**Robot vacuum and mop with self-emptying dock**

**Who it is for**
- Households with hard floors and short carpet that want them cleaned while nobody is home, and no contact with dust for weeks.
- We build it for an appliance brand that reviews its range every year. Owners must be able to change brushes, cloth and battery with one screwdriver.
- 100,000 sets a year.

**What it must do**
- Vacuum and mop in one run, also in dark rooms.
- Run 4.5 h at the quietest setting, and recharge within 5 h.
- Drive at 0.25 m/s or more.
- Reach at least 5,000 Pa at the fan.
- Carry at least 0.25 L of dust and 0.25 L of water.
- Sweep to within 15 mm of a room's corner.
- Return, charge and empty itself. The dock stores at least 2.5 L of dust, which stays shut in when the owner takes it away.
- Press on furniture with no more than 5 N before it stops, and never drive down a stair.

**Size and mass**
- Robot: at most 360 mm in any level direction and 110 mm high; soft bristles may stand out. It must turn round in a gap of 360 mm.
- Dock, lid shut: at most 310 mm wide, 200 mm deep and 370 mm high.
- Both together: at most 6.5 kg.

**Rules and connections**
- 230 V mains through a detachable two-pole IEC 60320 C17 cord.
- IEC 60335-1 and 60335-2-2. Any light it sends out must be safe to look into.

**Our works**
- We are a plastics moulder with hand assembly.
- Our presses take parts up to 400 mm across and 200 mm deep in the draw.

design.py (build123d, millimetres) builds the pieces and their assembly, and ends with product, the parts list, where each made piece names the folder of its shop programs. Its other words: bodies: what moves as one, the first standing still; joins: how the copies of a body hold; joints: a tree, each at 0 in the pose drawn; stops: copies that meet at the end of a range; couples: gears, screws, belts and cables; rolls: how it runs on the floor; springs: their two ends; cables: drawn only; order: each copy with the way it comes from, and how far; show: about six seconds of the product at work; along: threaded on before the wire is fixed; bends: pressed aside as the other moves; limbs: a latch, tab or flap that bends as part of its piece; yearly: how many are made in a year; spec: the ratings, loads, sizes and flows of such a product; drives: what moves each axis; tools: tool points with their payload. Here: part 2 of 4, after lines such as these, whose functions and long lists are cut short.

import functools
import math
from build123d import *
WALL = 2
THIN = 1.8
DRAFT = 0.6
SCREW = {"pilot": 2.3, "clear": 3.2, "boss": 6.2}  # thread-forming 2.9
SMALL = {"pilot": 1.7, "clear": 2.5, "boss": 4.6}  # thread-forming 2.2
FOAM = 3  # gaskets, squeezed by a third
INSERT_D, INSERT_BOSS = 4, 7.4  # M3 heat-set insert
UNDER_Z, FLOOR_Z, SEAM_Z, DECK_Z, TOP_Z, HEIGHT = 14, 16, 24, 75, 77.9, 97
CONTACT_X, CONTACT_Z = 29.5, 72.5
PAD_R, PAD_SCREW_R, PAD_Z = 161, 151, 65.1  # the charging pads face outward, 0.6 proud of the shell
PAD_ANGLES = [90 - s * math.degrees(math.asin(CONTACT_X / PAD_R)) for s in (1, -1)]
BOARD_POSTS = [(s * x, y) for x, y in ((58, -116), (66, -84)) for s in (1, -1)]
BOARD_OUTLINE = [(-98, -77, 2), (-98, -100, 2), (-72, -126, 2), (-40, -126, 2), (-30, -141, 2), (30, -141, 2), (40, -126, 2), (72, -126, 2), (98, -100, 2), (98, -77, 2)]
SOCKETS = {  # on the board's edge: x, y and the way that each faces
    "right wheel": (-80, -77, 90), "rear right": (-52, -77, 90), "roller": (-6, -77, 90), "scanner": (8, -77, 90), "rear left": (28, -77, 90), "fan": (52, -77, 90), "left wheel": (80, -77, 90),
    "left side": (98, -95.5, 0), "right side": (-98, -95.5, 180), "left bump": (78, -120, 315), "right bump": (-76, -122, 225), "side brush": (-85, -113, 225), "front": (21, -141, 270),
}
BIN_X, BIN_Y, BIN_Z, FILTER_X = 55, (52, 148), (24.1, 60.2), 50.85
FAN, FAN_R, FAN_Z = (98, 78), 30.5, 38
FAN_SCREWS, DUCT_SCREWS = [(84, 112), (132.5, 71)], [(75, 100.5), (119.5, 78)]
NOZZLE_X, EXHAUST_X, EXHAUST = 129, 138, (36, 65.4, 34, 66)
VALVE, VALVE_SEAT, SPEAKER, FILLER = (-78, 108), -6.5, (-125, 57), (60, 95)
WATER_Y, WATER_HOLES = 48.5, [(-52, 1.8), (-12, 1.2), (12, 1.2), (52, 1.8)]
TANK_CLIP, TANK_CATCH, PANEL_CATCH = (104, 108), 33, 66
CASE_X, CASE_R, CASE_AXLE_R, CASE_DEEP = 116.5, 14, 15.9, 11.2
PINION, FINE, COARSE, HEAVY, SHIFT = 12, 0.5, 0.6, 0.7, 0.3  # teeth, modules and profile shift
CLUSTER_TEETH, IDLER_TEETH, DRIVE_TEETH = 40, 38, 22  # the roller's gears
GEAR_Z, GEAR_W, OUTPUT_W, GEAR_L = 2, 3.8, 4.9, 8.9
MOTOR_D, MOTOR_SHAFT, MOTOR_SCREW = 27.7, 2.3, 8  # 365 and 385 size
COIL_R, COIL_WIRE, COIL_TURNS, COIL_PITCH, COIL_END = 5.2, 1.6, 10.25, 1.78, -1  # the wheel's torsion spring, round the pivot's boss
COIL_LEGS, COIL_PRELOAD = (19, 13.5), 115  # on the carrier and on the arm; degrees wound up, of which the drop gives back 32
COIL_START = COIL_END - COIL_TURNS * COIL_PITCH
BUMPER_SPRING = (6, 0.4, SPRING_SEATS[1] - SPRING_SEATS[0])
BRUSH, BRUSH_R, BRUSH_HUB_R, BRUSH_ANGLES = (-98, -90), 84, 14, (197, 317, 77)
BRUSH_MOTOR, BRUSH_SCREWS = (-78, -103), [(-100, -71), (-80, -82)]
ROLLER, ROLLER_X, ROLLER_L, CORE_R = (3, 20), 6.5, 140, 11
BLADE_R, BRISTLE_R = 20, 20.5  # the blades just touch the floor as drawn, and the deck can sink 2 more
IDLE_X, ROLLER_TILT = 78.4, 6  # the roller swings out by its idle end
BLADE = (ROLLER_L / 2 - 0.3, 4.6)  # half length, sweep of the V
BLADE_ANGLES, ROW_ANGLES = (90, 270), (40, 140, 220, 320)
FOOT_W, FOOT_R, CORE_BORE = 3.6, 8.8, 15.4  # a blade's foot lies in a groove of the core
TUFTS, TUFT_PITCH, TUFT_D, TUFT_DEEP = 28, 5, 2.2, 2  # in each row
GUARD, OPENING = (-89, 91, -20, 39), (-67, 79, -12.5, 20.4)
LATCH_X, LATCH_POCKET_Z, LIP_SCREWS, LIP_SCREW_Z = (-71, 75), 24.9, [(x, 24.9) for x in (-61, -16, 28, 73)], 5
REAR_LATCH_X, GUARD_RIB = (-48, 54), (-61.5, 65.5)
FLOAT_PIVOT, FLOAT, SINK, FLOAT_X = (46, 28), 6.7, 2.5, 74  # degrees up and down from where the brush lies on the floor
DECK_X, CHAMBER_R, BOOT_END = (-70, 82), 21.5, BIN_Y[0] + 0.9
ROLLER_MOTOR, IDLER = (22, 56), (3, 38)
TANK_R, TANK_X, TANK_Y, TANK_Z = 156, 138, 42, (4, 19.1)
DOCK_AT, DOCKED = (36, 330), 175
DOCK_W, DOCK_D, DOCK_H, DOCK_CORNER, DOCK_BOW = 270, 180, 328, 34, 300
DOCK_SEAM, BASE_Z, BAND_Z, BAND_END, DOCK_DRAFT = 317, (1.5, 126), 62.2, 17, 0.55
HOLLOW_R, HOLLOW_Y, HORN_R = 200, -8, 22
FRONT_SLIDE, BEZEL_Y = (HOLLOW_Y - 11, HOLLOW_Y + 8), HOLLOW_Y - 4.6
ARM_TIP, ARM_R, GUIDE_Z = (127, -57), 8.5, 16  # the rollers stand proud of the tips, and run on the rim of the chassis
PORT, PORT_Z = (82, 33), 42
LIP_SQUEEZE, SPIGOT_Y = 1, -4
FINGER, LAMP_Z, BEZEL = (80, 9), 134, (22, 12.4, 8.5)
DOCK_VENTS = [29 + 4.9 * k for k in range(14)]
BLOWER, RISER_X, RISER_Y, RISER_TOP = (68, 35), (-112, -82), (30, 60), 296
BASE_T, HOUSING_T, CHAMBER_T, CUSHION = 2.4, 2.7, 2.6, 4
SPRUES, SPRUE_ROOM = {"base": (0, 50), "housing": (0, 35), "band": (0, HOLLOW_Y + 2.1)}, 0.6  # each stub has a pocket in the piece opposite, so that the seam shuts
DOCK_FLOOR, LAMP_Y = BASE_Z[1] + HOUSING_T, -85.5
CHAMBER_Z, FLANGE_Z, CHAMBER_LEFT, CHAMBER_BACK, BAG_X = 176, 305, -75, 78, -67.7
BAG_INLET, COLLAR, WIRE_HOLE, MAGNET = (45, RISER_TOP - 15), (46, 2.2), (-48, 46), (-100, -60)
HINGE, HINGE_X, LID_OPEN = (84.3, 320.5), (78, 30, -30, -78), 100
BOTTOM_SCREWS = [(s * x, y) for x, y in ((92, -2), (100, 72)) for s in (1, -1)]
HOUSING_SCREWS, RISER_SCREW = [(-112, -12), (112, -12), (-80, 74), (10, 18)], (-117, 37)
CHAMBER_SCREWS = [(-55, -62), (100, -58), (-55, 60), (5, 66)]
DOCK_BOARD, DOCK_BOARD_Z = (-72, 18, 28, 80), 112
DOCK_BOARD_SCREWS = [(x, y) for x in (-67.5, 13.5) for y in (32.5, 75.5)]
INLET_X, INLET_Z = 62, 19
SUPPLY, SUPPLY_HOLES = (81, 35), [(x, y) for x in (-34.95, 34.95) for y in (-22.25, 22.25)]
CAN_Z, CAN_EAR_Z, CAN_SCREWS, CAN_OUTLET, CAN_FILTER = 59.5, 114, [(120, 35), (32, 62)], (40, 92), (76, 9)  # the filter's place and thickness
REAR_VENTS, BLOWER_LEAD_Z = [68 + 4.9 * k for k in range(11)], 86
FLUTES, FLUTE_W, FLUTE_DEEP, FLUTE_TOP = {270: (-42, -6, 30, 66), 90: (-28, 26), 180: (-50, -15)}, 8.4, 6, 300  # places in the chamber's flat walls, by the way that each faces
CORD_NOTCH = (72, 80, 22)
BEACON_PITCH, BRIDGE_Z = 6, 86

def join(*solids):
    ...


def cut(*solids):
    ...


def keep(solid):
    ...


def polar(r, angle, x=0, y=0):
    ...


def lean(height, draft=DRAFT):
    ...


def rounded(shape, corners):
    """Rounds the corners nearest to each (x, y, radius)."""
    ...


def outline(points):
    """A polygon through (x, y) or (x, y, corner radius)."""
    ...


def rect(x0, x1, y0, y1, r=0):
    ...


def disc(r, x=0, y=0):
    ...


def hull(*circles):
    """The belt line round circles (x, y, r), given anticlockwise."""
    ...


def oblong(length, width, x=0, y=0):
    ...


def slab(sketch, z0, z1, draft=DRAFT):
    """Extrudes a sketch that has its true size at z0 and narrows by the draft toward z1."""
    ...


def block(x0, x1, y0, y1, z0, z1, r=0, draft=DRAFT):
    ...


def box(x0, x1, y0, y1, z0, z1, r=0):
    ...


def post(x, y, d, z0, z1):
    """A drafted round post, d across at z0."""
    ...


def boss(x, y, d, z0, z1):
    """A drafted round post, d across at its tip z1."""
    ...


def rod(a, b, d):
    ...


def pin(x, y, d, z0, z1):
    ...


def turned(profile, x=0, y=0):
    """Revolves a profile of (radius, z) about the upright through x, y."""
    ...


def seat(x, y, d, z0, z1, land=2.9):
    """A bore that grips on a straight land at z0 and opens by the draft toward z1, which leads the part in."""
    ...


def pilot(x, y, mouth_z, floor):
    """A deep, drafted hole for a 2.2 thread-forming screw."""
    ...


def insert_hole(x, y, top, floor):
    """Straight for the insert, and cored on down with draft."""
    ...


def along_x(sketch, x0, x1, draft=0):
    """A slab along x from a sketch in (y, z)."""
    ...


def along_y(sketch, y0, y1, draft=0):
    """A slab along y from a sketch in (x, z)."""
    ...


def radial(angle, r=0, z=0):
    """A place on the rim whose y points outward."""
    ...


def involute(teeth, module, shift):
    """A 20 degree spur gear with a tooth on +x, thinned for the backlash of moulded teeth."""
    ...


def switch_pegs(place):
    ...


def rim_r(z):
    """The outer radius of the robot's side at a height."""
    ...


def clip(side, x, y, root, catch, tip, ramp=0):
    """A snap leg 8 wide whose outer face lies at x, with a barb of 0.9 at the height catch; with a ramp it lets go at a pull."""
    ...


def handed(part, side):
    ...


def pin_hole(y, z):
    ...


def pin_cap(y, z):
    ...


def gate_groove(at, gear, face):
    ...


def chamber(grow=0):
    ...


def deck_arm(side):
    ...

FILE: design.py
def deck_throat():
    return along_y(rect(-26.5, 26.5, 32.6, 47.4, 3), 80, 9, DRAFT)


def make_roller_deck():
    with BuildPart() as deck:
        join(chamber(THIN), block(-28, 28, 7, 42, 31.2, 48.9), deck_arm(1), deck_arm(-1))
        join(box(-78, DECK_X[1], -20.8, -19, FLOOR_Z, 18), box(-78, DECK_X[0] + 1, -20, -14, FLOOR_Z, 18), *[box(x - 6, x + 6, 25, 30.3, FLOOR_Z, 18) for x in REAR_LATCH_X])
        stop = FLOOR_Z + lean(FLOAT_PIVOT[0] + 27, SINK)  # this tab lands on the chassis floor when the deck has sunk
        join(box(20, 44, -27, -19.5, stop, stop + WALL), box(20, 44, -20.8, -19.5, 17, stop), *[block(x0, x1, -20.2, -18.6, FLOOR_Z, 10.5) for x0, x1 in ((DECK_X[0], GUARD_RIB[0] - 0.2), (GUARD_RIB[1] + 0.2, DECK_X[1]))])  # the skirts shut the corners at the latches
        cut(chamber(), deck_throat(), block(-100, 100, 38, 60, FLOOR_Z, 24.4))
        join(rod((FLOAT_X - 3, *FLOAT_PIVOT), (FLOAT_X + 2.5, *FLOAT_PIVOT), 4), rod((DECK_X[0] + 1, *FLOAT_PIVOT), (-FLOAT_X - 2.5, *FLOAT_PIVOT), 4))
        y, z = ROLLER
        cut(along_x(outline([(y - 7.1, 15), (y - 6.9, z + 6.9, 6.7), (y + 6.9, z + 6.9, 6.7), (y + 7.1, 15)]), DECK_X[0] - 1, DECK_X[0] + 3), block(DECK_X[1] - 4, DECK_X[1] + 1, y - 6.25, y + 6.25, 15, z + 6.1))
    return deck.part


def roller_cluster():
    """Where the cluster gear meshes with both the motor's pinion and the idler."""
    d, first, second = math.dist(IDLER, ROLLER_MOTOR), (PINION + CLUSTER_TEETH) * FINE / 2, (PINION + IDLER_TEETH) * COARSE / 2
    way = math.degrees(math.atan2(ROLLER_MOTOR[1] - IDLER[1], ROLLER_MOTOR[0] - IDLER[0]) + math.acos((second ** 2 + d * d - first ** 2) / (2 * second * d)))
    return polar(second, way, *IDLER)


CLUSTER = roller_cluster()
ROLLER_MOTOR_TURN = 111
ROLLER_MOTOR_HOLES = [polar(s * MOTOR_SCREW, ROLLER_MOTOR_TURN, *ROLLER_MOTOR) for s in (1, -1)]
ROLLER_CASE_SCREWS = [(20, 39), (-6.5, 51.3)]


def roller_case_outline(inset=0):
    return hull(*[(y, z, r - inset) for (y, z), r in ((ROLLER, 9.4), (ROLLER_MOTOR, 13), (CLUSTER, 12.7), (IDLER, 14))])


def make_roller_case():
    with BuildPart() as case:
        join(slab(roller_case_outline(), 0, CASE_DEEP))
        cut(slab(roller_case_outline(1.5), CASE_DEEP, THIN))
        join(boss(*ROLLER_CASE_SCREWS[0], SMALL["boss"], 1, CASE_DEEP), boss(*ROLLER_CASE_SCREWS[1], 5.4, 0, CASE_DEEP), post(*ROLLER, 13.5, 0.5, -4.2))
        cut(seat(*ROLLER, 9.93, THIN, -5), pin(*ROLLER_MOTOR, 10.1, -1, 3), pin_hole(*CLUSTER), pin_hole(*IDLER), *[pin(y, z, 2.8, -1, 3) for y, z in ROLLER_MOTOR_HOLES])
        cut(*[pilot(y, z, CASE_DEEP, THIN) for y, z in ROLLER_CASE_SCREWS], gate_groove(CLUSTER, "cluster", THIN))
        handed(case, -1)
    return case.part


def make_roller_lid():
    with BuildPart() as lid:
        join(slab(roller_case_outline(), CASE_DEEP, CASE_DEEP + THIN, 0), pin(*ROLLER_CASE_SCREWS[1], 5.4, CASE_DEEP, CASE_DEEP + THIN), pin_cap(*CLUSTER), pin_cap(*IDLER))
        cut(*[pin(y, z, SMALL["clear"], 10, 14) for y, z in ROLLER_CASE_SCREWS], pin_hole(*CLUSTER), pin_hole(*IDLER))
        cut(gate_groove(IDLER, "wheel", CASE_DEEP), gate_groove(ROLLER, "drive", CASE_DEEP))
        handed(lid, -1)
    return lid.part


def make_idler_gear():
    with BuildPart() as gear:
        extrude(Pos(0, 0, GEAR_L - GEAR_W) * involute(IDLER_TEETH, COARSE, -SHIFT), GEAR_W, dir=(0, 0, 1))
        join(post(0, 0, 6, GEAR_L - GEAR_W, 0))
        cut(pin(0, 0, 2.12, 0, GEAR_L))
    return gear.part


def make_drive_gear():
    """Runs in the bush, and drives the roller by its square."""
    with BuildPart() as gear:
        extrude(Pos(0, 0, GEAR_L - GEAR_W) * involute(DRIVE_TEETH, COARSE, SHIFT), GEAR_W, dir=(0, 0, 1))
        join(post(0, 0, 8.4, GEAR_L - GEAR_W, 0), post(0, 0, 5.92, 0, -6.5), block(-1.98, 1.98, -1.98, 1.98, -6.5, -12))
        cut(post(0, 0, 4.6, GEAR_L, 1.5), pin(0, 0, 2.2, -5, 2))
    return gear.part


def core_skin():
    return pin(0, 0, 2 * CORE_R, -ROLLER_L / 2, ROLLER_L / 2)


def blade_foot(play=0):
    return (vee(FOOT_W + play, BLADE[0] + 10 * play) & pin(0, 0, 2 * CORE_R + 10 * play, -80, 80)) - pin(0, 0, 2 * FOOT_R, -80, 80)


def tuft_holes():
    """Where each tuft of a row meets the core; all lie along +x."""
    half, sweep = BLADE
    heights = [TUFT_PITCH * (k - (TUFTS - 1) / 2) for k in range(TUFTS)]
    return [(math.sqrt(CORE_R ** 2 - y * y), y, z) for z in heights for y in [sweep * (1 - 2 * abs(z) / half)]]


def tuft_roots(out, d=TUFT_D):
    root = Rot(0, 90, 0) * turned([(0, -TUFT_DEEP - lean(TUFT_D / 2, 31)), (d / 2, -TUFT_DEEP), (d / 2, out), (0, out)])  # ends in the drill's point
    return [Pos(*hole) * root for hole in tuft_holes()]


ROW_TURNS = [Rot(0, 0, a - BLADE_ANGLES[0]) for a in ROW_ANGLES]


def make_core_blank():
    with BuildPart() as core:
        join(core_skin())
        cut(*[post(0, 0, CORE_BORE, s * ROLLER_L / 2, 0) for s in (1, -1)], *[Rot(0, 0, a - BLADE_ANGLES[0]) * blade_foot(0.06) for a in BLADE_ANGLES])
    return core.part


def make_roller_core():
    with BuildPart() as core:
        join(make_core_blank())
        cut(*[turn * hole for turn in ROW_TURNS for hole in tuft_roots(2)])
    return core.part


def make_roller_end(driven):
    with BuildPart() as end:
        join(pin(0, 0, 24, 0, 1.5), post(0, 0, CORE_BORE - 0.06, 1.5, 9))
        cut(post(0, 0, CORE_BORE - 3.2, 9, 1.5))
        if driven:
            join(boss(0, 0, 9, 1, 7))
            cut(box(-2.12, 2.12, -2.12, 2.12, 0, 2.5), block(-2.12, 2.12, -2.12, 2.12, 2.5, 7, draft=-ROLLER_TILT))  # flared behind its land, so that the roller can tilt
        else:
            join(post(0, 0, 3.93, 0, -5.2))
    return end.part


def vee(thick, half=BLADE[0]):
    """The shallow V of a blade, seen along the radius."""
    sweep, end = BLADE[1], BLADE[1] * (1 - 2 * half / BLADE[0])
    middle = [(end, -half), (sweep, 0), (end, half)]
    return along_x(outline([(y + thick / 2, z) for y, z in middle] + [(y - thick / 2, z) for y, z in middle[::-1]]), 0, 25)


def make_roller_blade():
    with BuildPart() as blade:
        join(vee(1.5) & pin(0, 0, 2 * BLADE_R, -80, 80))
        cut(core_skin(), *[box(14, 25, -10, 10, s * 29 - 1, s * 29 + 1) for s in (1, -1)])
        join(blade_foot())
    return blade.part


def make_bristle_row():
    """A row of tufts, each stapled into its hole; they are drawn joined where they leave the core."""
    with BuildPart() as row:
        join(vee(2.6) & pin(0, 0, 2 * BRISTLE_R, -80, 80))
        cut(core_skin(), *[box(12, 25, -10, 10, z + TUFT_PITCH / 2 - 0.4, z + TUFT_PITCH / 2 + 0.4) for x, y, z in tuft_holes()[:-1]])
        join(*tuft_roots(0.9, TUFT_D + 0.1))
    return row.part


def make_idle_cap():
    with BuildPart() as cap:
        join(box(-8, 8, -6, 8, 0, 1.4), block(-6, 6, -6, 6, 1.4, 5))
        cut(seat(0, 0, 7.93, 0, 5))
    return cap.part


def make_pivot_cap():
    with BuildPart() as cap:
        join(box(-1.6, 1.6, -11, 0, 0, THIN), pin(0, 0, 6, 0, THIN))
        cut(pin(0, 0, SMALL["clear"], 0, 2))
    return cap.part


def boot_skin(wall=0):
    section = lambda flare: rect(-27.55 - wall - flare, 27.55 + wall + flare, 31.55 - wall - flare, 48.55 + wall + flare, wall and wall + flare - 0.1)
    bell = Solid.make_loft([Plane.XZ.offset(-y) * section(flare).outer_wire() for y, flare in ((47, 0), (BOOT_END, 1.8))])
    return along_y(section(0), 37, 47) + bell


def make_inlet_boot():
    """Stretched over the deck's throat; its lip presses on the bin."""
    with BuildPart() as boot:
        join(boot_skin(1.5))
        cut(boot_skin())
    return boot.part


GUARD_LATCHES = [(x, -20.9, 1) for x in LATCH_X] + [(x, 30.4, -1) for x in REAR_LATCH_X]


def make_roller_guard():
    y0, z0 = ROLLER
    skid = outline([(-19, 8.5), (-22.5, 8.5), (-31, 14), (-31, 15.8), (-30.4, 15.8), (-22.3, 10.6), (-22.3, 10.3), (-19, 10.3)])  # a sill lifts the deck by the finger tabs
    ramp = outline([(-13.9, 4.6), (GUARD[2], 8.5), (GUARD[2], 3), (-13.9, 3)])
    with BuildPart() as guard:
        join(block(OPENING[0] - 7, OPENING[1] + 7, -16, 28.1, 8.5, 4.6, r=1.5), box(*GUARD_RIB, GUARD[2], -15, 4.6, 8.5))
        cut(along_x(ramp, -100, 100))
        join(box(*GUARD, 8.5, 10.3, r=2), *[along_x(skid, x - 8, x + 8) & box(x - 7.5, x + 7.5, -31, 0, 0, 20, r=3) for x in LATCH_X])
        cut(block(OPENING[0] - 5.2, OPENING[1] + 5.2, -20, OPENING[3], 10.3, 6.4) & along_x(outline([(-12.9, 6.3), (-15.9, 10.4), (30, 10.4), (30, 6.3)]), -100, 100), box(*OPENING, 0, 11), box(OPENING[0], OPENING[1], 20, 28.2, 4, 7.5),
            along_x(outline([(-12, 5.4), (-13.2, 6.6), (-13.2, 8), (-12, 8)]), *OPENING[:2]), *[block(x + s * 1.6, x + s * 5.2, 19, 26.4, 10.3, 6.4) for x, s in zip(OPENING, (-1, 1))], *[block(x - 4, x + 4, -28.5, -24.5, 8, 17, r=1) for x in LATCH_X])
        cut(*[box(x + s * 7.5, x + s * 8.7, -21, -17, 8, 11) for x in LATCH_X for s in (1, -1)])  # lets the finger tabs flex
        # Walls that shut the chamber all round, notched for the roller's bearings
        walls = [block(x0, x0 + 1.6, -18.4, 26.3, 6, 15.8) - block(-100, 100, y0 - half, y0 + half, 16, top) for x0, half, top in ((DECK_X[0] + 0.2, 7.1, z0 - 7), (DECK_X[1] - 1.7, 6.3, z0 - 6.1))]
        join(*[wall - box(-100, 100, -20, -15.8, 0, 10) for wall in walls], block(*GUARD_RIB, -20, -18.4, 10, 15.8), block(-69, 81, 24.7, 26.3, 10, 15.8), block(79.6, 83, -4, 10, 6, 13.9), *[boss(u, v, SMALL["boss"], 10, 15.8) for u, v in LIP_SCREWS])
        for x, y, way in GUARD_LATCHES:
            leg = outline([(y - way * u, z) for u, z in ((1.4, 10), (0, 10), (0.1, 18.1), (-0.8, 18.1), (0.3, 20.5), (1.2, 20.5))])
            join(along_x(leg, x - 4, x + 4) & block(x - 4, x + 4, -50, 50, 10, 21))
            cut(box(x - 4.2, x + 4.2, y, y + way * 1.4, 4, 10.4))
        cut(*[pin(x, y, SMALL["pilot"], 7, 14.9) for x, y in LIP_SCREWS], rod((OPENING[0], y0, z0), (OPENING[1], y0, z0), 2 * BRISTLE_R + 0.6))
    return guard.part


LIP_UNDER, LIP_TIP = [(14, 0), (20.3, 6.5), (28, 6.5)], (13.3, 0.7)


def make_floor_lip():
    with BuildPart() as lip:
        join(along_x(outline([*LIP_UNDER, (28, 7.7), (20.2, 7.7), (20, 7.5), LIP_TIP]), OPENING[0] + 0.3, OPENING[1] - 0.3))
        cut(*[pin(x, y, SMALL["boss"] + 0.1, 5, 9) for x, y in LIP_SCREWS])
    return lip.part


def make_lip_strip():
    with BuildPart() as strip:
        join(box(OPENING[0] + 0.3, OPENING[1] - 0.3, 20.6, 28, 4.6, 6.5), *[pin(x, y, SMALL["boss"], 6, 7.5) for x, y in LIP_SCREWS])  # the collars take the screws' force past the rubber
        sunk = [(0, 4), (2.05, 4), (2.05, LIP_SCREW_Z + 0.15), (SMALL["clear"] / 2, LIP_SCREW_Z + 0.95), (SMALL["clear"] / 2, 9), (0, 9)]
        cut(*[turned(sunk, x, y) for x, y in LIP_SCREWS], *[box(x - 10, x + 10, 21.8, 26.8, 4, 5.1, r=1) for x in (-43, 56)])
    return strip.part


# Dust bin and air way

def bin_plan(inset=0):
    return rect(-BIN_X + inset, BIN_X - inset, BIN_Y[0] + inset, BIN_Y[1] - inset, 4 - inset)


def bin_skin(inset=0):
    return slab(bin_plan(inset), BIN_Z[1], BIN_Z[0] + inset)


def bin_windows():
    """Inlet, emptying port and filter window."""
    return [along_y(rect(-26, 26, 33, 47, 3), 30, BIN_Y[0] + 3), along_y(rect(-26, 26, 33.5, 48.5, 3), 170, BIN_Y[1] - 3), along_x(rect(68, 124, 30, 54, 3), 80, BIN_X - 3)]


def make_dust_bin():
    with BuildPart() as tub:
        join(bin_skin())
        cut(bin_skin(THIN), *bin_windows())
        join(*[slab(outline([(BIN_X - 1, y), (38.8, y), (38.8, y + s * 6), (40.8, y + s * 6), (40.8, y + s * 2), (BIN_X - 1, y + s * 2)]), 25, 56.5) for y, s in ((61.9, 1), (130.1, -1))])
    return tub.part


def make_bin_lid():
    top = BIN_Z[1]
    with BuildPart() as lid:
        join(slab(bin_plan(), top, top + THIN, 0), slab(bin_plan(2.9), top, top - 3, 0))
        cut(slab(rect(-BIN_X + 4.4, BIN_X - 4.4, BIN_Y[0] + 4.4, BIN_Y[1] - 4.4, 0.5), top, top - 3, 0))
    return lid.part


def make_bin_seal():
    """A band stretched over the lid's spigot; its bead is squeezed by a fifth."""
    top = BIN_Z[1]
    with BuildPart() as seal:
        join(slab(bin_plan(2.1), top, top - 2.8, 0), slab(bin_plan(THIN - 0.25), top - 1, top - 1.8, 0))
        cut(slab(bin_plan(3), top, top - 3, 0))
    return seal.part


LATCH_UNDER = [(112, 62), (122, 62), (132, 63.8), (164, 63.8)]


def make_bin_latch():
    with BuildPart() as latch:
        join(along_x(outline([*LATCH_UNDER, (164, 66), (157.8, 66), (157.8, 67), (154, 66), (131.7, 66), (121.7, 64.2), (112, 64.2)]), -9, 9))
    return latch.part


def make_bin_fascia():
    start, low, high = BIN_Y[1] - 1, BIN_Z[0] + 0.3, BIN_Z[1]
    skin = lambda inset: turned([(0, 20), (rim_r(20) - inset, 20), (rim_r(70) - inset, 70), (0, 70)])
    with BuildPart() as fascia:
        join(along_y(rect(-BIN_X + 0.4, BIN_X - 0.4, low, high, 2), start, 170, DRAFT) & skin(0))
        cut(along_y(rect(-BIN_X + 4.5, BIN_X - 4.5, low + THIN, high - THIN, 1), start, 170, DRAFT) & skin(WALL))
        join(along_y(rect(-33.2, 33.2, 28.2, 55.2, 4), 170, start, DRAFT) & skin(1))
        cut(along_y(rect(-31.4, 31.4, 30, 53.4, 2.5), 170, start - 1, DRAFT), bin_skin(), box(-30, 30, start - 1, BIN_Y[1] + 0.75, 53, 56))  # the frame clamps the flap's top edge by a fifth
    return fascia.part


def make_bin_flap():
    """Bends over the 6 mm between its plate and the clamp."""
    with BuildPart() as flap:
        join(box(-29.5, 29.5, 0, 27, 0, 1, r=2))
    return flap.part


def make_flap_plate():
    """Keeps the robot's own suction from drawing the flap in through the port."""
    with BuildPart() as plate:
        join(box(-28.5, 28.5, 0.5, 16.5, 0, 1, r=2))
    return plate.part


def make_filter_gasket():
    with BuildPart() as gasket:
        join(box(64.3, 127.7, 0, 31, 0, FOAM, r=1))
        cut(box(68, 124, 4, 27.5, 0, FOAM, r=2))
    return gasket.part


def duct_skin(inset=0):
    tall = block(BIN_X + 1.7 + inset, 67.2 - inset, 62 + inset, 130 - inset, 23, 60 - inset)
    return tall + block(62, 116 - inset, 62 + inset, 96 - inset, 23, FAN_Z - 2 - inset)


def make_fan_duct():
    with BuildPart() as duct:
        join(duct_skin())
        join(*[slab(hull((x, y, 2.9), (x - (x > 100) * 4.4, y - (x < 100) * 5.4, 0.8)), 29, 30.8, 0) for x, y in DUCT_SCREWS])
        cut(duct_skin(THIN), block(50, 61, 66, 126, 23, 55), pin(*FAN, 26, 30, 40), *[pin(x, y, SMALL["clear"], 28, 32) for x, y in DUCT_SCREWS])
    return duct.part


def make_duct_gasket():
    with BuildPart() as gasket:
        join(box(62, 130, 23.6, 59.6, 0, FOAM, r=1))
        cut(box(66.5, 125.5, 29, 55, 0, FOAM, r=2))
    return gasket.part


def make_ring(outer, inner, thick):
    with BuildPart() as ring:
        Cylinder(outer / 2, thick, align=(Align.CENTER, Align.CENTER, Align.MIN))
        Cylinder(inner / 2, 3 * thick, mode=Mode.SUBTRACT)
    return ring.part

def make_disc(d, thick):
    with BuildPart() as plate:
        Cylinder(d / 2, thick, align=(Align.CENTER, Align.CENTER, Align.MIN))
    return plate.part


def make_pad(length, width, thick):
    with BuildPart() as pad:
        join(box(-length / 2, length / 2, -width / 2, width / 2, 0, thick, r=1))
    return pad.part


def make_fan_gasket():
    return make_ring(34, 26, FOAM)


def make_exhaust_duct():
    """Widens the fan's nozzle to two and a half times its area, ahead of the foam."""
    nozzle = (FAN[1] - FAN_R - 0.05, FAN[1] - 14.45, FAN_Z - 0.05, 56.05)
    ring = lambda x, size, grow: Plane.YZ.offset(x) * rect(size[0] - grow, size[1] + grow, size[2] - grow, size[3] + grow).outer_wire()
    funnel = lambda wall: Solid.make_loft([ring(NOZZLE_X - 2.7, nozzle, wall), ring(NOZZLE_X, nozzle, wall), ring(EXHAUST_X, EXHAUST, wall - 1.7)], ruled=True)
    with BuildPart() as duct:
        join(funnel(1.7))
        cut(funnel(0))
    return duct.part


def make_exhaust_foam():
    """Reticulated filter foam, 20 pores an inch."""
    return make_pad(EXHAUST[1] - EXHAUST[0], EXHAUST[3] - EXHAUST[2], 5)


def make_battery_pad():
    return make_pad(20, 34, 2)


def make_blower_mount():
    return make_ring(99, 74, CUSHION)


def make_blower_gasket():
    return make_ring(78, 58, 1.5 * CUSHION)


def make_motor_filter():
    return make_disc(70.6, 8)


def make_wheel_spring(side):
    half = COIL_WIRE / 2
    with BuildPart() as spring:
        join(pin(0, 0, 2 * COIL_R + COIL_WIRE, COIL_START - half, COIL_END + half))
        cut(pin(0, 0, 2 * COIL_R - COIL_WIRE, -30, 10))
        join(rod((-COIL_LEGS[0], -COIL_R, COIL_START), (-0.5, -COIL_R, COIL_START), COIL_WIRE - 0.02), rod((COIL_R, 0.5, COIL_END), (COIL_R, COIL_LEGS[1], COIL_END), COIL_WIRE - 0.02))
        handed(spring, side)
    return spring.part


def make_bumper_spring():
    outer, wire, fitted = BUMPER_SPRING
    return make_ring(outer, outer - 2 * wire, fitted)


# Water and mop

def half_moon(inset=0, r=TANK_R, front=TANK_Y):
    shape = (disc(r - inset) & rect(-TANK_X + inset, TANK_X - inset, front + inset, 200)).faces()[0]
    return rounded(shape, [(s * TANK_X, y, c - inset) for s in (1, -1) for y, c in ((front, 8), (70, 20))])


def make_tank():
    low, high = TANK_Z
    body = lambda i: slab(half_moon(i), high, low + i) & turned([(0, low), (152 - i / 2, low), (TANK_R + 1 - i, 10), (TANK_R + 1, 30), (0, 30)])
    with BuildPart() as tank:
        join(body(0))
        cut(body(1.7))
        join(*[boss(x, WATER_Y, 6.8, low + 1, high) for x, d in WATER_HOLES], *[block(x - 0.8, x + 0.8, 68, 68 + length, low + 1, high) for x, length in ((-100, 24), (-35, 60), (35, 60), (100, 24))])
        cut(*[post(x, WATER_Y, 4.2, high, low) for x, d in WATER_HOLES])
    return tank.part


def make_tank_lid():
    high = TANK_Z[1]
    recess = lambda grow: hull((*FILLER, 11.2 + grow), (FILLER[0] + 18, FILLER[1], 8 + grow))  # with room for a finger at the plug's tab
    with BuildPart() as lid:
        join(slab(half_moon(), high, high + 1.7, 0), slab(recess(THIN), high - 2, high, 0), *[clip(s, *TANK_CLIP, high + 1, TANK_CATCH, TANK_CATCH + 3.6, 1) for s in (1, -1)])
        cut(slab(recess(0), high - 0.3, 22, 0), pin(*FILLER, 14, 10, 22), pin(*VALVE, 9, 10, 22), *[pin(x, WATER_Y, 4.2, 10, 22) for x, d in WATER_HOLES])
    return lid.part


def make_fill_plug():
    with BuildPart() as plug:
        join(turned([(0, 0), (5, 0), (5.2, -4), (6.5, -4), (7.3, -2.5), (7.3, 0), (10.5, 0), (10.5, 1.8), (0, 1.8)]))
        join(slab(hull((7, 0, 5), (14, 0, 4)), 0.8, 1.8, 0))  # pull tab
        cut(pin(0, 0, 0.8, -1, 2))  # lets air in as the pump draws
    return plug.part


def make_tank_seal():
    """Socket for the chassis' spigot, seat of the slit valve, and pick-up tube down to the tank's floor."""
    with BuildPart() as seal:
        join(turned([(1.2, -14.2), (2.3, -14.2), (2.4, -8.5), (4, VALVE_SEAT - 0.8), (4.1, -3.5), (4.7, -2), (4.7, 0), (2.35, 0), (2.3, VALVE_SEAT), (1.3, VALVE_SEAT)]))
    return seal.part


def make_manifold():
    """A channel welded on the chassis floor over the four outlets."""
    with BuildPart() as manifold:
        join(slab(oblong(120, 6, -3, WATER_Y), 23, 27), post(-60, WATER_Y, 3.2, 26, 33))
        cut(slab(oblong(117.2, 3.2, -3, WATER_Y), 23, 25.7, 0), pin(-60, WATER_Y, 1.4, 24, 34))
    return manifold.part


def make_mop_cloth():
    with BuildPart() as cloth:
        join(slab(half_moon(0, 152, TANK_Y - 1.5), 0, 3, 0))
    return cloth.part


CONTACT_T, CONTACT_R = 0.5, 1.5


def bent_strip(points, thick, radius, width):
    """A strip along x whose middle line runs through points (y, z), bent to an inner radius."""
    with BuildPart() as strip:
        with BuildSketch(Plane.YZ):
            with BuildLine():
                FilletPolyline(*points, radius=radius + thick / 2)
            trace(line_width=thick)
        extrude(amount=width / 2, both=True)
    return strip.part


ROBOT_CONTACT = (16, PAD_R - CONTACT_T / 2 - PAD_SCREW_R + 3.6, 7.7, 3.6)  # width, foot, height, the hole from the foot's end


CONTACT_PLACES = [radial(a, PAD_SCREW_R - ROBOT_CONTACT[3], PAD_Z) for a in PAD_ANGLES]


def make_robot_contact():
    width, foot, height, hole = ROBOT_CONTACT
    with BuildPart() as contact:
        add(bent_strip([(0, CONTACT_T / 2), (foot, CONTACT_T / 2), (foot, height)], CONTACT_T, CONTACT_R, width))
        cut(pin(0, hole, SMALL["clear"], -1, 1))
    return contact.part


# Dock

def dock_plan(inset=0):
    reach = DOCK_BOW - DOCK_W / 2
    shape = disc(DOCK_BOW - inset, reach) & disc(DOCK_BOW - inset, -reach) & rect(-200, 200, inset - DOCK_D / 2, DOCK_D / 2 - inset)
    return rounded(shape.faces()[0], [(sx * 120, sy * 90, DOCK_CORNER - inset) for sx in (1, -1) for sy in (1, -1)])


def base_plan(inset=0):
    shape = dock_plan(2.2 + inset) - disc(HOLLOW_R + inset, 0, HOLLOW_Y - HOLLOW_R)
    return rounded(shape.faces()[0], [(s * 126, HOLLOW_Y - 45, HORN_R - inset) for s in (1, -1)])


@functools.cache
def base_skin(inset=0):
    return slab(base_plan(inset), *BASE_Z, DOCK_DRAFT)


def guide_arm(side, inset=0):
    circles = [(side * x, y, r - inset) for x, y, r in ((*ARM_TIP, ARM_R), (122.4, -7, 9), (96, -17, 14))][::side]
    return slab(hull(*circles), BASE_Z[0], 45) & along_x(outline([(-75, 0), (40, 0), (40, 39 - inset), (-23, 39 - inset, 40), (-75, 26 - inset)]), -200, 200)


def band_zone(grow=0):
    low = BAND_Z - grow
    zone = along_x(outline([(-70, low), (BAND_END + grow, low, 3), (BAND_END + grow + lean(70), low + 70), (-70, low + 70)]), -200, 200)
    return zone + along_y(outline([(-18 - grow, low + 0.5), (-13 - grow, low - 2.5), (13 + grow, low - 2.5), (18 + grow, low + 0.5)]), -70, 30)


@functools.cache
def base_body():
    with BuildPart() as body:
        join(base_skin() - band_zone(), base_skin(1.8), guide_arm(1), guide_arm(-1))
    return body.part


def bezel(x=0, z=0, inset=0):
    return rect(x - BEZEL[0] / 2 + inset, x + BEZEL[0] / 2 - inset, z - BEZEL[1] / 2 + inset, z + BEZEL[1] / 2 - inset, 4 - inset)


def band_holes():
    return [along_y(bezel(s * CONTACT_X, CONTACT_Z), *FRONT_SLIDE) for s in (1, -1)]


def make_contact_bezel():
    with BuildPart() as frame:
        join(slab(bezel(), 0, BEZEL[2]))
        cut(slab(bezel(inset=1.4), 0, BEZEL[2]))
    return frame.part


def port(half_width, half_height, r):
    return rect(-half_width, half_width, PORT_Z - half_height, PORT_Z + half_height, r)


def port_seat(inset=0, depth=BASE_T / 2):
    top = PORT_Z + PORT[1] / 2 - inset
    dip = outline([(-20, top + 0.5), (-15.5, top - 1.6), (15.5, top - 1.6), (20, top + 0.5)])  # follows the band's lower edge
    return along_y(port(PORT[0] / 2 - inset, PORT[1] / 2 - inset, 1) - dip, *FRONT_SLIDE) - base_skin(depth)


def make_port_surround():
    with BuildPart() as surround:
        join(port_seat(0.15) & base_skin())
        cut(along_y(port(34.9, 13.5, 5.6), *FRONT_SLIDE))
    return surround.part


def base_windows():
    """Suction port, contact holes and the beacons' aperture."""
    return [along_y(port(36, 13.8, 4), *FRONT_SLIDE), along_y(rect(-17, 17, 84, 111, 2), *FRONT_SLIDE), *band_holes()]


def base_vents(side):
    return [along_x(rect(y0, y1, z - 1.1, z + 1.1), side * 150, side * 108) for z in DOCK_VENTS for y0, y1 in ((59, 67), (69, 76))]


def rear_vents():
    """The blower's exhaust."""
    middle = sum(CAN_OUTLET) / 2
    return [along_y(rect(middle + s, middle + s * 19, z - 1.1, z + 1.1), 100, 80) for z in REAR_VENTS for s in (1, -1)]


def base_reliefs():
    """Under the guide arms, the notch that holds the cord, and the inlet's."""
    under = outline([(-25.9, 0), (-26.1, 8.5, 1.5), (-46, 11), (-46.2, GUIDE_Z + 8.5), (-75, GUIDE_Z + 8.5), (-75.3, 0)])
    return [along_x(under, -200, 200), block(100, 150, *CORD_NOTCH[:2], 1, CORD_NOTCH[2]), block(INLET_X - 14, INLET_X + 14, 80, 95, 1, 28.8)]


def make_dock_base():
    top = BASE_Z[1]
    with BuildPart() as room:
        join(base_skin(BASE_T) - band_zone(BASE_T), base_skin(4), guide_arm(1, BASE_T), guide_arm(-1, BASE_T))
        cut(block(-150, 150, -38.6, -36.6, 40, 0))  # a rib across each arm keeps fingers out
        keep(box(-200, 200, -100, 100, 0, top - 2.2))
    with BuildPart() as base:
        add(base_body())
        cut(room.part)
        cut(port_seat())
        cut(*base_reliefs(), *base_windows(), *base_vents(1), *base_vents(-1), *rear_vents())
        big = [(x, y, 112) for x, y in BOTTOM_SCREWS + HOUSING_SCREWS + [RISER_SCREW] + DOCK_BOARD_SCREWS] + [(x, y, CAN_EAR_Z) for x, y in CAN_SCREWS]
        join(*[boss(x, y, SCREW["boss"], top - 1, z) for x, y, z in big], *[boss(s * CONTACT_X, DOCK_CONTACT[2], SMALL["boss"], top - 1, 116) for s in (1, -1)])
        join(*[boss(s * ARM_TIP[0], ARM_TIP[1], 6, 29.3, GUIDE_Z - 0.2) for s in (1, -1)])
        cut(*[pin(x, y, SCREW["pilot"], 111, top + 1 if (x, y) in HOUSING_SCREWS else top - 1.8) for x, y, z in big], *[pin(s * CONTACT_X, DOCK_CONTACT[2], SMALL["pilot"], 115, top - 1.8) for s in (1, -1)])
        cut(*[pin(s * ARM_TIP[0], ARM_TIP[1], SCREW["pilot"], 12, 27.5) for s in (1, -1)], *floor_ways(top - 3, top + 1), sprue_pocket("housing"))
    return base.part


def sprue_pocket(piece):
    return pin(*SPRUES[piece], 8, BASE_Z[1] - SPRUE_ROOM, BASE_Z[1] + SPRUE_ROOM)


def floor_ways(z0, z1):
    """For blower, riser and leads, between base and housing."""
    return [pin(*BLOWER, 72, z0, z1), box(RISER_X[0] - 0.6, -75.5, RISER_Y[0] - 0.6, RISER_Y[1] + 0.6, z0, z1, r=0.5), pin(-50, 18, 9, z0, z1)]


def make_dock_band():
    with BuildPart() as band:
        join(base_skin() & band_zone(-0.1))
        cut(base_skin(1.8), *band_holes())
        keep(box(-200, 200, -100, 100, 0, BASE_Z[1] - 0.3))
    return band.part


def make_dock_bottom():
    low = BASE_Z[0]
    with BuildPart() as bottom:
        join(slab(base_plan(BASE_T + 0.3), 9, low))
        cut(slab(base_plan(BASE_T + 2.5), 9, 4.3))
        join(*[boss(x, y, 9.4, 3, 112) for x, y in BOTTOM_SCREWS], *[boss(SUPPLY[0] + x, SUPPLY[1] + y, SCREW["boss"], 3, 12) for x, y in SUPPLY_HOLES])
        join(*[block(x - 1.1, x + 1.1, RISER_Y[0], RISER_Y[1] - 15, 3, 28) for x in (-70, 10)])
        y0, y1, top = CORD_NOTCH  # a closed niche behind the notch keeps fingers and pins from the mains parts
        join(block(107.5, 150, y0 - WALL, y1 + WALL, 3, top + WALL) & slab(base_plan(BASE_T + 0.35), 9, 40, DOCK_DRAFT) + slab(base_plan(BASE_T + 0.5), 9, 3))
        cut(block(109.5, 150, y0, y1, 1, top))
        cut(*[post(x, y, 8.3, low, 110) for x, y in BOTTOM_SCREWS], *[pin(x, y, SCREW["clear"], 100, 113) for x, y in BOTTOM_SCREWS])
        cut(*[pin(SUPPLY[0] + x, SUPPLY[1] + y, SCREW["pilot"], 3.3, 13) for x, y in SUPPLY_HOLES])
    return bottom.part


def make_guide_roller():
    with BuildPart() as roller:
        join(turned([(3.3, 0), (4.9, 0), (5, 3), (9.4, 3), (9.5, 0), (11.2, 0), (11.3, 4), (11.2, 8), (9.5, 8), (9.4, 5), (5, 5), (4.9, 8), (3.3, 8)]))
    return roller.part


def make_guide_leg():
    """Carries a front foot under the arm's tip, and keeps the roller on; the screw's head lies inside."""
    high = GUIDE_Z - 0.2 - BASE_Z[0]
    with BuildPart() as leg:
        join(post(0, 0, 13, 0, high))
        cut(post(0, 0, 8, 0, high - WALL), pin(0, 0, SCREW["clear"], 1, high + 1))
    return leg.part


LEAF_Y, NOSE_Y = BEZEL_Y + BEZEL[2] + CONTACT_T / 2, BEZEL_Y - 4.9  # the leaf rests on the back of its bezel
DOCK_CONTACT = (12, [(12, 115.75), (LEAF_Y, 115.75), (LEAF_Y, CONTACT_Z + 3), (NOSE_Y, CONTACT_Z + 3), (NOSE_Y, CONTACT_Z - 3), (HOLLOW_Y, CONTACT_Z - 3)], 7)  # width, middle line, y of the screw


def make_dock_contact():
    width, line, hole = DOCK_CONTACT
    with BuildPart() as contact:
        add(bent_strip(line, CONTACT_T, CONTACT_R, width))
        cut(pin(0, hole, SMALL["clear"], 110, 120))
    return contact.part


def make_contact_housing():
    """Shuts each contact into a pocket, whose back also stops the leaf. Its two vanes split the beacons into a left, a narrow middle and a right beam.."""
    low, foot, back, inner, outer = 62, DOCK_CONTACT[1][0][1] - CONTACT_T / 2, 4, CONTACT_X - BEZEL[0] / 2 - 0.8, CONTACT_X + BEZEL[0] / 2 + 0.8
    vane = lambda s: outline([(s * x, y) for x, y in ((1.2, 0.5), (BEACON_PITCH, 0.5), (BEACON_PITCH, 2.2), (BEACON_PITCH / 2 + 0.8, 2.2), (BEACON_PITCH / 2 + 0.8, DOCK_BOARD[2] - 0.4), (BEACON_PITCH / 2 - 0.8, DOCK_BOARD[2] - 0.4), (BEACON_PITCH / 2 - 0.8, 2.2), (1.2, 2.2))])
    with BuildPart() as housing:
        for s in (1, -1):
            join(*[block(s * (inner - THIN), s * 60, -20, 20, BRIDGE_Z, z) & block(0, s * (outer + THIN), -12, back, foot, low) for z in (foot, low)])
            cut(block(s * inner, s * outer, -14, back - THIN, foot, low + THIN))
            join(box(s * CONTACT_X - 3.2, s * CONTACT_X + 3.2, back - 0.5, DOCK_CONTACT[2] + 3.4, foot - THIN, foot))
        keep(slab(base_plan(4.2 + lean(foot - BASE_Z[0], DOCK_DRAFT)), foot, low))
        join(*[box(-x, x, y0, y1, BRIDGE_Z - THIN, BRIDGE_Z) for x, y0, y1 in ((inner - 1, -2, 3), (8, 2, DOCK_BOARD[2] - 0.4))], *[slab(vane(s), BRIDGE_Z, DOCK_BOARD_Z - 0.5) for s in (1, -1)])
        cut(*[pin(s * CONTACT_X, DOCK_CONTACT[2], SMALL["clear"], 110, 120) for s in (1, -1)])
    return housing.part


def can_plan(inset=0, back=84):
    x, y = BLOWER
    return hull((x, y, 38.4 - inset), (x + 16, y, 31 - inset)) + rect(CAN_OUTLET[0] + inset, CAN_OUTLET[1] - inset, y, back)


def can_holes():
    return [rod((0, BLOWER[1] + 3 * s, BLOWER_LEAD_Z), (BLOWER[0] - 34.5, BLOWER[1] + 3 * s, BLOWER_LEAD_Z), 2.2) for s in (1, -1)]


def make_motor_can():
    """Shuts the blower's motor off from the electrics, and leads its air through a filter to the rear vents.."""
    top, floor, (x0, x1), slot = BASE_Z[1] - 2.2, CAN_Z + THIN, CAN_OUTLET, CAN_FILTER[0]
    with BuildPart() as can:
        join(slab(can_plan(), CAN_EAR_Z, CAN_Z), slab(can_plan(), CAN_EAR_Z, top))
        join(*[slab(hull((x, y, 3.6), (*BLOWER, 12)), CAN_EAR_Z, CAN_EAR_Z - WALL, 0) for x, y in CAN_SCREWS])
        cut(slab(can_plan(WALL, slot - THIN), top, floor), block(x0 + WALL, x1 - WALL, slot, 95, top, floor), block(x0 + 6, x1 - 6, slot - 5, slot + 2, top, floor + 4))
        cut(*can_holes(), *[pin(x, y, SCREW["clear"], 110, 116) for x, y in CAN_SCREWS])
    return can.part


def make_exhaust_filter():
    """Fine filter foam; holds back the brushes' carbon."""
    return make_pad(CAN_OUTLET[1] - CAN_OUTLET[0] - 2 * WALL - 1, BASE_Z[1] - 2.2 - CAN_Z - THIN, CAN_FILTER[1])


def riser_plan(inset=0, out=0):
    left, right, low, high = RISER_X[0] + inset, RISER_X[1] - inset, 28 + inset, 58 - inset
    return outline([(36 - inset, low, 4 - inset), (36 - inset, high, 4 - inset), (right, high, 3 + inset), (right, RISER_TOP - 30 + inset, 1 + inset), (-76.9 + out, RISER_TOP - 30 + inset),
                    (-76.9 + out, RISER_TOP - inset), (left, RISER_TOP - inset, 24 - inset), (left, low, 24 - inset)])


def riser_skin():
    return along_y(riser_plan(), RISER_Y[0] + THIN, RISER_Y[1], DRAFT)


def make_riser():
    with BuildPart() as riser:
        join(riser_skin(), along_y(rect(RISER_SCREW[0] - 4.5, RISER_X[0] + 1, 109.8, 112), RISER_Y[0] + THIN, RISER_SCREW[1] + 5, DRAFT))
        cut(along_y(riser_plan(THIN, 3), RISER_Y[0] + THIN, RISER_Y[1] - THIN, DRAFT), pin(*RISER_SCREW, SCREW["clear"], 105, 115))
    return riser.part


def make_riser_cover():
    with BuildPart() as cover:
        join(along_y(riser_plan(), RISER_Y[0], RISER_Y[0] + THIN), along_y(port(33, 12, 4), RISER_Y[0], SPIGOT_Y, DRAFT))
        cut(along_y(port(31.3, 10.3, 2.3), RISER_Y[0] + THIN, SPIGOT_Y, DRAFT))
    return cover.part


def mouth_skin(wall):
    """A solid neck that flares to a lip."""
    neck, bell = port(33.1 + wall, 12.1 + wall, 4 + wall), port(36.5 + wall, 17 + wall, 7 + wall)
    flare = Solid.make_loft([Plane.XZ.offset(-y) * section.outer_wire() for y, section in ((HOLLOW_Y - 3.5, neck), (HOLLOW_Y - 12.5, bell))])
    return along_y(neck, HOLLOW_Y - 3.5, SPIGOT_Y + 8) + flare


def docked_robot():
    """The robot's round, drawn back by what it squeezes the lip."""
    return pin(0, -DOCKED - LIP_SQUEEZE, 2 * rim_r(PORT_Z), 0, 100)


def make_suction_mouth():
    with BuildPart() as mouth:
        join(mouth_skin(1.2))
        cut(mouth_skin(0) & box(-50, 50, -50, SPIGOT_Y, 0, 100), along_y(port(32.3, 11.3, 3.3), SPIGOT_Y, SPIGOT_Y + 8), docked_robot())
    return mouth.part


def make_inlet_gasket():
    with BuildPart() as gasket:
        join(box(-16, 16, -16, 16, 0, FOAM, r=2))
        cut(box(-12.5, 12.5, -12.5, 12.5, 0, FOAM, r=1))
    return gasket.part


@functools.cache
def housing_skin(inset=0):
    with BuildPart() as skin:
        join(slab(dock_plan(inset), DOCK_SEAM, BASE_Z[1] + inset, DOCK_DRAFT))
        fillet(skin.edges().group_by(Axis.Z)[0], 4 - inset)
    return skin.part


def lamp_slot():
    return along_y(oblong(15, 3, 0, LAMP_Z), -100, -84)


def housing_notches():
    half = FINGER[0] / 2
    finger = along_y(outline([(-half - 0.2, DOCK_SEAM + 1), (-half + 1.6, DOCK_SEAM - FINGER[1], 7.5), (half - 1.6, DOCK_SEAM - FINGER[1], 7.5), (half + 0.2, DOCK_SEAM + 1)]), -100, -80)
    return [finger, block(-112, 112, 82, 100, DOCK_SEAM + 1, HINGE[1] - 6.8)]  # the lid's rear edge swings in the second, and stops on it


def make_dock_housing():
    floor = DOCK_FLOOR
    with BuildPart() as housing:
        add(housing_skin())
        cut(housing_skin(HOUSING_T), *housing_notches(), lamp_slot())
        join(*[boss(x, y, INSERT_BOSS, floor - 1, CHAMBER_Z) for x, y in CHAMBER_SCREWS], *[Pos(*BLOWER) * radial(a) * block(-1, 1, 50.3, 60, floor - 1, 160) for a in (45, 135, 225, 315)])
        join(*[block(x - 0.9, x + 0.9, -87, -16, floor - 1, 142) for x in (-85, -25, 25, 85)])  # ribs on the floor of the overhang
        cut(*[insert_hole(x, y, CHAMBER_Z, floor + 2) for x, y in CHAMBER_SCREWS], *[pin(x, y, SCREW["clear"], 120, 130) for x, y in HOUSING_SCREWS], *floor_ways(120, floor + 0.1))
        cut(sprue_pocket("base"), sprue_pocket("band"))
    return housing.part


def make_light_guide():
    with BuildPart() as guide:
        join(box(-9.5, 9.5, -3, 3, 0, 1.5, r=1), slab(oblong(14.85, 2.85), 0, 0.1 - HOUSING_T, 0), post(0, 0, 5.6, 1.5, 6.5))
        cut(pin(0, 0, 3.1, 1.5, 7))
    return guide.part


def chamber_plan(inset=0):
    shape = dock_plan(7 + inset) & rect(CHAMBER_LEFT + inset, 200, -200, CHAMBER_BACK - inset)
    return rounded(shape.faces()[0], [(CHAMBER_LEFT, y, 5 - inset) for y in (-83, CHAMBER_BACK)] + [(113, CHAMBER_BACK, 12 - inset)])


def hinge_bore(side):
    return rod((side * 20, *HINGE), (side * 150, *HINGE), 2.95)


def bag_inlet():
    return along_x(rect(32.5, 57.5, RISER_TOP - 27.5, RISER_TOP - 2.5, 1), -150, CHAMBER_LEFT + 3.6)


BAG_SWITCH, LID_SWITCH = Location((BAG_X + 6.2, 46, CHAMBER_Z + WALL), (0, 0, 90)), Location((-100, -23.8, FLANGE_Z + WALL), (0, 0, 180))


def flutes(grow=0):
    """Grooves that stiffen the flat walls against the blower's suction."""
    walls = {270: DOCK_D / 2 - 7, 90: CHAMBER_BACK, 180: -CHAMBER_LEFT}
    half, foot = FLUTE_W / 2 + grow, lean(FLANGE_Z - CHAMBER_Z, DOCK_DRAFT) + FLUTE_DEEP + grow
    places = [(way, -u if way == 270 else u) for way, row in FLUTES.items() for u in row]
    return [radial(way) * block(u - half, u + half, walls[way] - foot, walls[way] + 10, CHAMBER_Z + (1 if grow else -1), FLUTE_TOP + grow, draft=DOCK_DRAFT) for way, u in places]


def make_bag_chamber():
    floor, (y, z) = CHAMBER_Z + WALL, HINGE
    lug = (disc(2.9, y, z) & rect(0, 200, z, 400)) + outline([(y - 2.9, z), (y - 3.05, FLANGE_Z + 1), (y + 3, FLANGE_Z + 1), (y + 2.9, z)])
    rail = ((CHAMBER_LEFT + 2, 2.6), (BAG_X + 2.6, 2.6), (BAG_X + 2.6, -4.4), (BAG_X + 0.2, -4.4), (BAG_X + 0.2, 0.2), (CHAMBER_LEFT + 2, 0.2))
    with BuildPart() as chamber_:
        join(slab(chamber_plan(), FLANGE_Z, CHAMBER_Z, DOCK_DRAFT), slab(chamber_plan(-0.3), FLANGE_Z + 1, DOCK_SEAM), slab(dock_plan(HOUSING_T + 0.4), FLANGE_Z, FLANGE_Z + WALL, 0))
        cut(slab(chamber_plan(CHAMBER_T), DOCK_SEAM, floor, DOCK_DRAFT), bag_inlet())
        join(*[flute & slab(chamber_plan(1), FLANGE_Z, CHAMBER_Z, DOCK_DRAFT) for flute in flutes(CHAMBER_T)])
        cut(*flutes())
        join(*[along_x(lug, x - 9, x + 9) & block(x + k * 3.1, x + k * 7.6, 0, 100, FLANGE_Z + 1, 330) for x in HINGE_X for k in (1, -1)])
        join(*[slab(outline([(x, BAG_INLET[0] + s * (COLLAR[0] / 2 + u)) for x, u in rail]), floor - 1, 200, DOCK_DRAFT) for s in (1, -1)])  # for the foot of the bag's collar
        join(*[block(RISER_X[0] - 12, RISER_X[0] + out, y0, y0 + 3.2, FLANGE_Z + 0.5, 264) for y0, out in ((RISER_Y[0] - 1, 0.3), (RISER_Y[1] - 2.2, 0.6))])  # hold the riser against its gasket
        join(*[block(-36, 90 if at < 0 else 24, at - 0.8, at + 0.8, floor - 1, 192) for at in (-60, -35, -10, 22, 54)], post(*BLOWER, 73.4, floor - 1, 186) - post(*BLOWER, 70.2, 186, floor - 1))
        join(*switch_pegs(BAG_SWITCH), *switch_pegs(LID_SWITCH), boss(*MAGNET, 13.6, FLANGE_Z + 1, DOCK_SEAM))
        cut(*[box(BLOWER[0] + u - 1.5, BLOWER[0] + u + 1.5, BLOWER[1] + k * 1.2, BLOWER[1] + k * math.sqrt(27 ** 2 - u * u), 170, floor + 0.1) for u in range(-24, 25, 6) for k in (1, -1)])  # grille over the blower
        cut(pin(*MAGNET, 10.15, DOCK_SEAM - 3.1, DOCK_SEAM), post(*MAGNET, 10, FLANGE_Z, DOCK_SEAM - 5))
        cut(*[pin(x, y, 3.4, 170, floor + 0.1) for x, y in CHAMBER_SCREWS], hinge_bore(1), hinge_bore(-1), pin(-100, -12, 4, 300, 310), pin(*WIRE_HOLE, 6, 170, floor + 0.1))
    return chamber_.part


def make_bag_rail():
    """Holds the bag's collar against its gasket; z runs from the chamber's wall."""
    with BuildPart() as rail:
        join(along_x(outline([(0.1, 0), (4.2, 0), (4.2, 1.6), (1.9, 1.6), (1.8, 6.4), (-5, 6.4), (-5, 4.6), (0, 4.6)]), -18, 18) & block(-18, 18, -9, 9, 0, 7))
        cut(*[along_y(outline([(s * 13, 4.6), (s * 18, 4.6), (s * 18, 5.3)]), -5, 0) for s in (1, -1)])  # lead-ins
    return rail.part


def make_wire_seal():
    """Shuts the hole where the bag switch's two wires leave the chamber."""
    with BuildPart() as seal:
        join(turned([(0, -3), (2.8, -3), (3.3, -2), (3.3, 0), (4.5, 0), (4.5, 1.2), (0, 1.2)]))
        cut(*[pin(0, s * 1.2, 1.2, -4, 2) for s in (1, -1)])
    return seal.part


def lid_skin():
    return slab(dock_plan(), DOCK_SEAM + 0.5, DOCK_H)


def make_dock_lid():
    with BuildPart() as lid:
        join(lid_skin())
        fillet(lid.edges().group_by(Axis.Z)[-1], 1.5)
        cut(slab(dock_plan(WALL), DOCK_SEAM + 0.5, DOCK_H - 2.3), *[block(x - 8.2, x + 8.2, 80, 95, DOCK_SEAM, 324.7) for x in HINGE_X])
    return lid.part


def make_lid_liner():
    y, z = HINGE
    lug = hull((y, z, 2.9), (CHAMBER_BACK - 3, z + 0.5, 1))
    finger = along_x(outline([(-33, 320.5), (-30, 320.5), (-30.1, 310.5), (-31.6, 308), (-32.85, 308)]), -106, -94) & block(-106, -94, -40, -20, 320.5, 308)  # works the lid's switch
    with BuildPart() as liner:
        join(slab(dock_plan(4.5) & rect(-200, 200, -200, CHAMBER_BACK + 2), 320, 321.6, 0), finger, *[along_x(lug, x - 2.8, x + 2.8) for x in HINGE_X])
        join(*[block(x - 0.7, x + 0.7, -72, 76, 321, DOCK_H - 2.3) for x in (0, 104, -104)], *[block(x + u - 0.7, x + u + 0.7, -72, y - 2, 321, DOCK_H - 2.3) for x in HINGE_X for u in (-2, 2)])
        join(pin(*MAGNET, 13.6, DOCK_SEAM, 320.5), slab(chamber_plan(CHAMBER_T + 0.5), 320, DOCK_SEAM - 4) - slab(chamber_plan(CHAMBER_T + 2), DOCK_SEAM - 4, 320))  # the spigot props the chamber's rim
        cut(*[rod((x - 4, y, z), (x + 4, y, z), 3.15) for x in HINGE_X], pin(*MAGNET, 10.15, DOCK_SEAM, 320))
    return liner.part


def make_lid_gasket():
    with BuildPart() as gasket:
        join(slab(chamber_plan(-1.3) - chamber_plan(CHAMBER_T + 0.3), 0, 4, 0))
    return gasket.part


# Boards, bare

def mouth(socket, out=0):
    """Where a plug enters its socket on the main board, or so far ahead of it."""
    x, y, facing = SOCKETS[socket]
    return polar(out - 3, facing, x, y)


def make_main_board():
    with BuildPart() as board:
        join(slab(outline(BOARD_OUTLINE), 0, 1.6, 0))
        cut(*[pin(x, y, 3.2, 0, 2) for x, y in BOARD_POSTS])
    return board.part


def make_dock_board():
    """Hangs upside down, so its x is the dock's turned round."""
    x0, x1, y0, y1 = DOCK_BOARD
    with BuildPart() as board:
        join(box(-x1, -x0, y0, y1, 0, 1.6, r=2))
        cut(*[pin(-x, y, 3.2, 0, 2) for x, y in DOCK_BOARD_SCREWS])
    return board.part


# Bought parts

def make_screw(d, length, head, high, point=0):
    """A pan head with a cross recess."""
    tip = [(0, -length), (0.1 * d, -length), (d / 2, point - length)] if point else [(0, -length), (0.38 * d, -length), (d / 2, 0.3 - length)]
    with BuildPart() as screw:
        join(turned([*tip, (d / 2, 0), (head / 2, 0), (head / 2, high / 2), (0.32 * head, high), (0, high)]))
        cut(*[Rot(0, 0, a) * box(-0.25 * head, 0.25 * head, -0.06 * head, 0.06 * head, 0.4 * high, high) for a in (0, 90)])
    return screw.part


def make_sunk_screw(d, length, head, point):
    """A countersunk head with a cross recess; the origin is on its top."""
    with BuildPart() as screw:
        join(turned([(0, -length), (0.1 * d, -length), (d / 2, point - length), (d / 2, (d - head) / 2 - 0.3), (head / 2, -0.3), (head / 2, 0), (0, 0)]))
        cut(*[Rot(0, 0, a) * box(-0.25 * head, 0.25 * head, -0.06 * head, 0.06 * head, -0.9, 0) for a in (0, 90)])
    return screw.part


def make_dowel(d, length):
    with BuildPart() as dowel:
        join(pin(0, 0, d, 0, length))
        chamfer(dowel.edges().filter_by(GeomType.CIRCLE), 0.1 * d)
    return dowel.part


def make_o_ring(bore, cord):
    with BuildPart() as ring:
        Torus((bore + cord) / 2, cord / 2)
    return ring.part


def make_magnet():
    with BuildPart() as magnet:
        join(pin(0, 0, 10, 0, 3))
        chamfer(magnet.edges().filter_by(GeomType.CIRCLE), 0.2)
    return magnet.part


def make_motor(length, encoder):
    with BuildPart() as motor:
        join(pin(0, 0, MOTOR_D, -length, 0))
        chamfer(motor.edges().filter_by(GeomType.CIRCLE), 0.8)
        join(pin(0, 0, 10, 0, 1.6), *[box(-1.4, 1.4, s * 10.75, s * 11.25, -length - 3, -length) for s in (1, -1)])
        if encoder:
            join(pin(0, 0, 26, -length - 2.6, -length - 1.4), box(8, 12, -5, 5, -length - 6, -length - 2))
        cut(pin(0, 0, MOTOR_SHAFT + 0.08, -60, 2), *[pin(s * MOTOR_SCREW, 0, 2.5, -4, 0) for s in (1, -1)])
    return motor.part


def make_motor_shaft(length, encoder):
    with BuildPart() as shaft:
        join(pin(0, 0, MOTOR_SHAFT, -length - 1, 6))
        if encoder:
            join(pin(0, 0, MOTOR_SHAFT, -length - 4, -length), pin(0, 0, 13, -length - 6, -length - 3.2))
    return shaft.part


def make_brush_gearmotor():
    with BuildPart() as unit:
        join(slab(hull((*BRUSH, 13.5), (*BRUSH_MOTOR, 13.5)), 24.3, 33, 0), pin(*BRUSH_MOTOR, 24.4, 33, 52), pin(*BRUSH_MOTOR, 7, 52, 53.5), pin(*BRUSH, 10, 17, 25))
        join(*[slab(hull((x, y, 3.5), (*BRUSH, 5)), 27, 29, 0) for x, y in BRUSH_SCREWS])
        cut(*[pin(x, y, SCREW["clear"], 20, 30) for x, y in BRUSH_SCREWS], pin(*BRUSH, 6.1, 16, 30))
    return unit.part


def make_brush_shaft():
    with BuildPart() as shaft:
        join(pin(0, 0, 6, 16.4, 29.9), box(-2, 2, -2, 2, 13.6, 16.4))
        cut(pin(0, 0, 2.5, 13, 18))
    return shaft.part


def vanes(count, inner, outer, z0, z1):
    return [Rot(0, 0, 360 * k / count) * slab(outline([(inner, 0), (inner, 0.8), (*polar(outer, 42),), (*polar(outer, 40),)]), z0, z1, 0) for k in range(count)]

def make_fan():
    x, y = FAN
    with BuildPart() as fan:
        join(pin(x, y, 2 * FAN_R, FAN_Z, 56), box(x, NOZZLE_X, y - FAN_R, y - 14.5, FAN_Z, 56), pin(x, y, 34, 56, 63), box(x - 14, x + 14, y - 12, y + 12, 63, 64.6), box(x - 13, x - 8, y - 5, y + 5, 64, 68))
        join(*[slab(hull((u, v, 3.6), (x, y, 9)), FAN_Z, FAN_Z + WALL, 0) for u, v in FAN_SCREWS])
        cut(pin(x, y, 2 * FAN_R - 3, FAN_Z + 1.5, 54.5), box(x, NOZZLE_X + 1, y - FAN_R + 1.5, y - 16, FAN_Z + 1.5, 54.5), pin(x, y, 26, 30, 41), pin(x, y, 3.08, 50, 62), *[pin(u, v, SCREW["clear"], 30, 42) for u, v in FAN_SCREWS])
    return fan.part


def make_impeller(r, high, shaft, count):
    with BuildPart() as impeller:
        join(pin(0, 0, 2 * r, high - 1.2, high), pin(0, 0, shaft[0], high - 4, high + shaft[1]), *vanes(count, r / 2.2, r, 0, high))
    return impeller.part
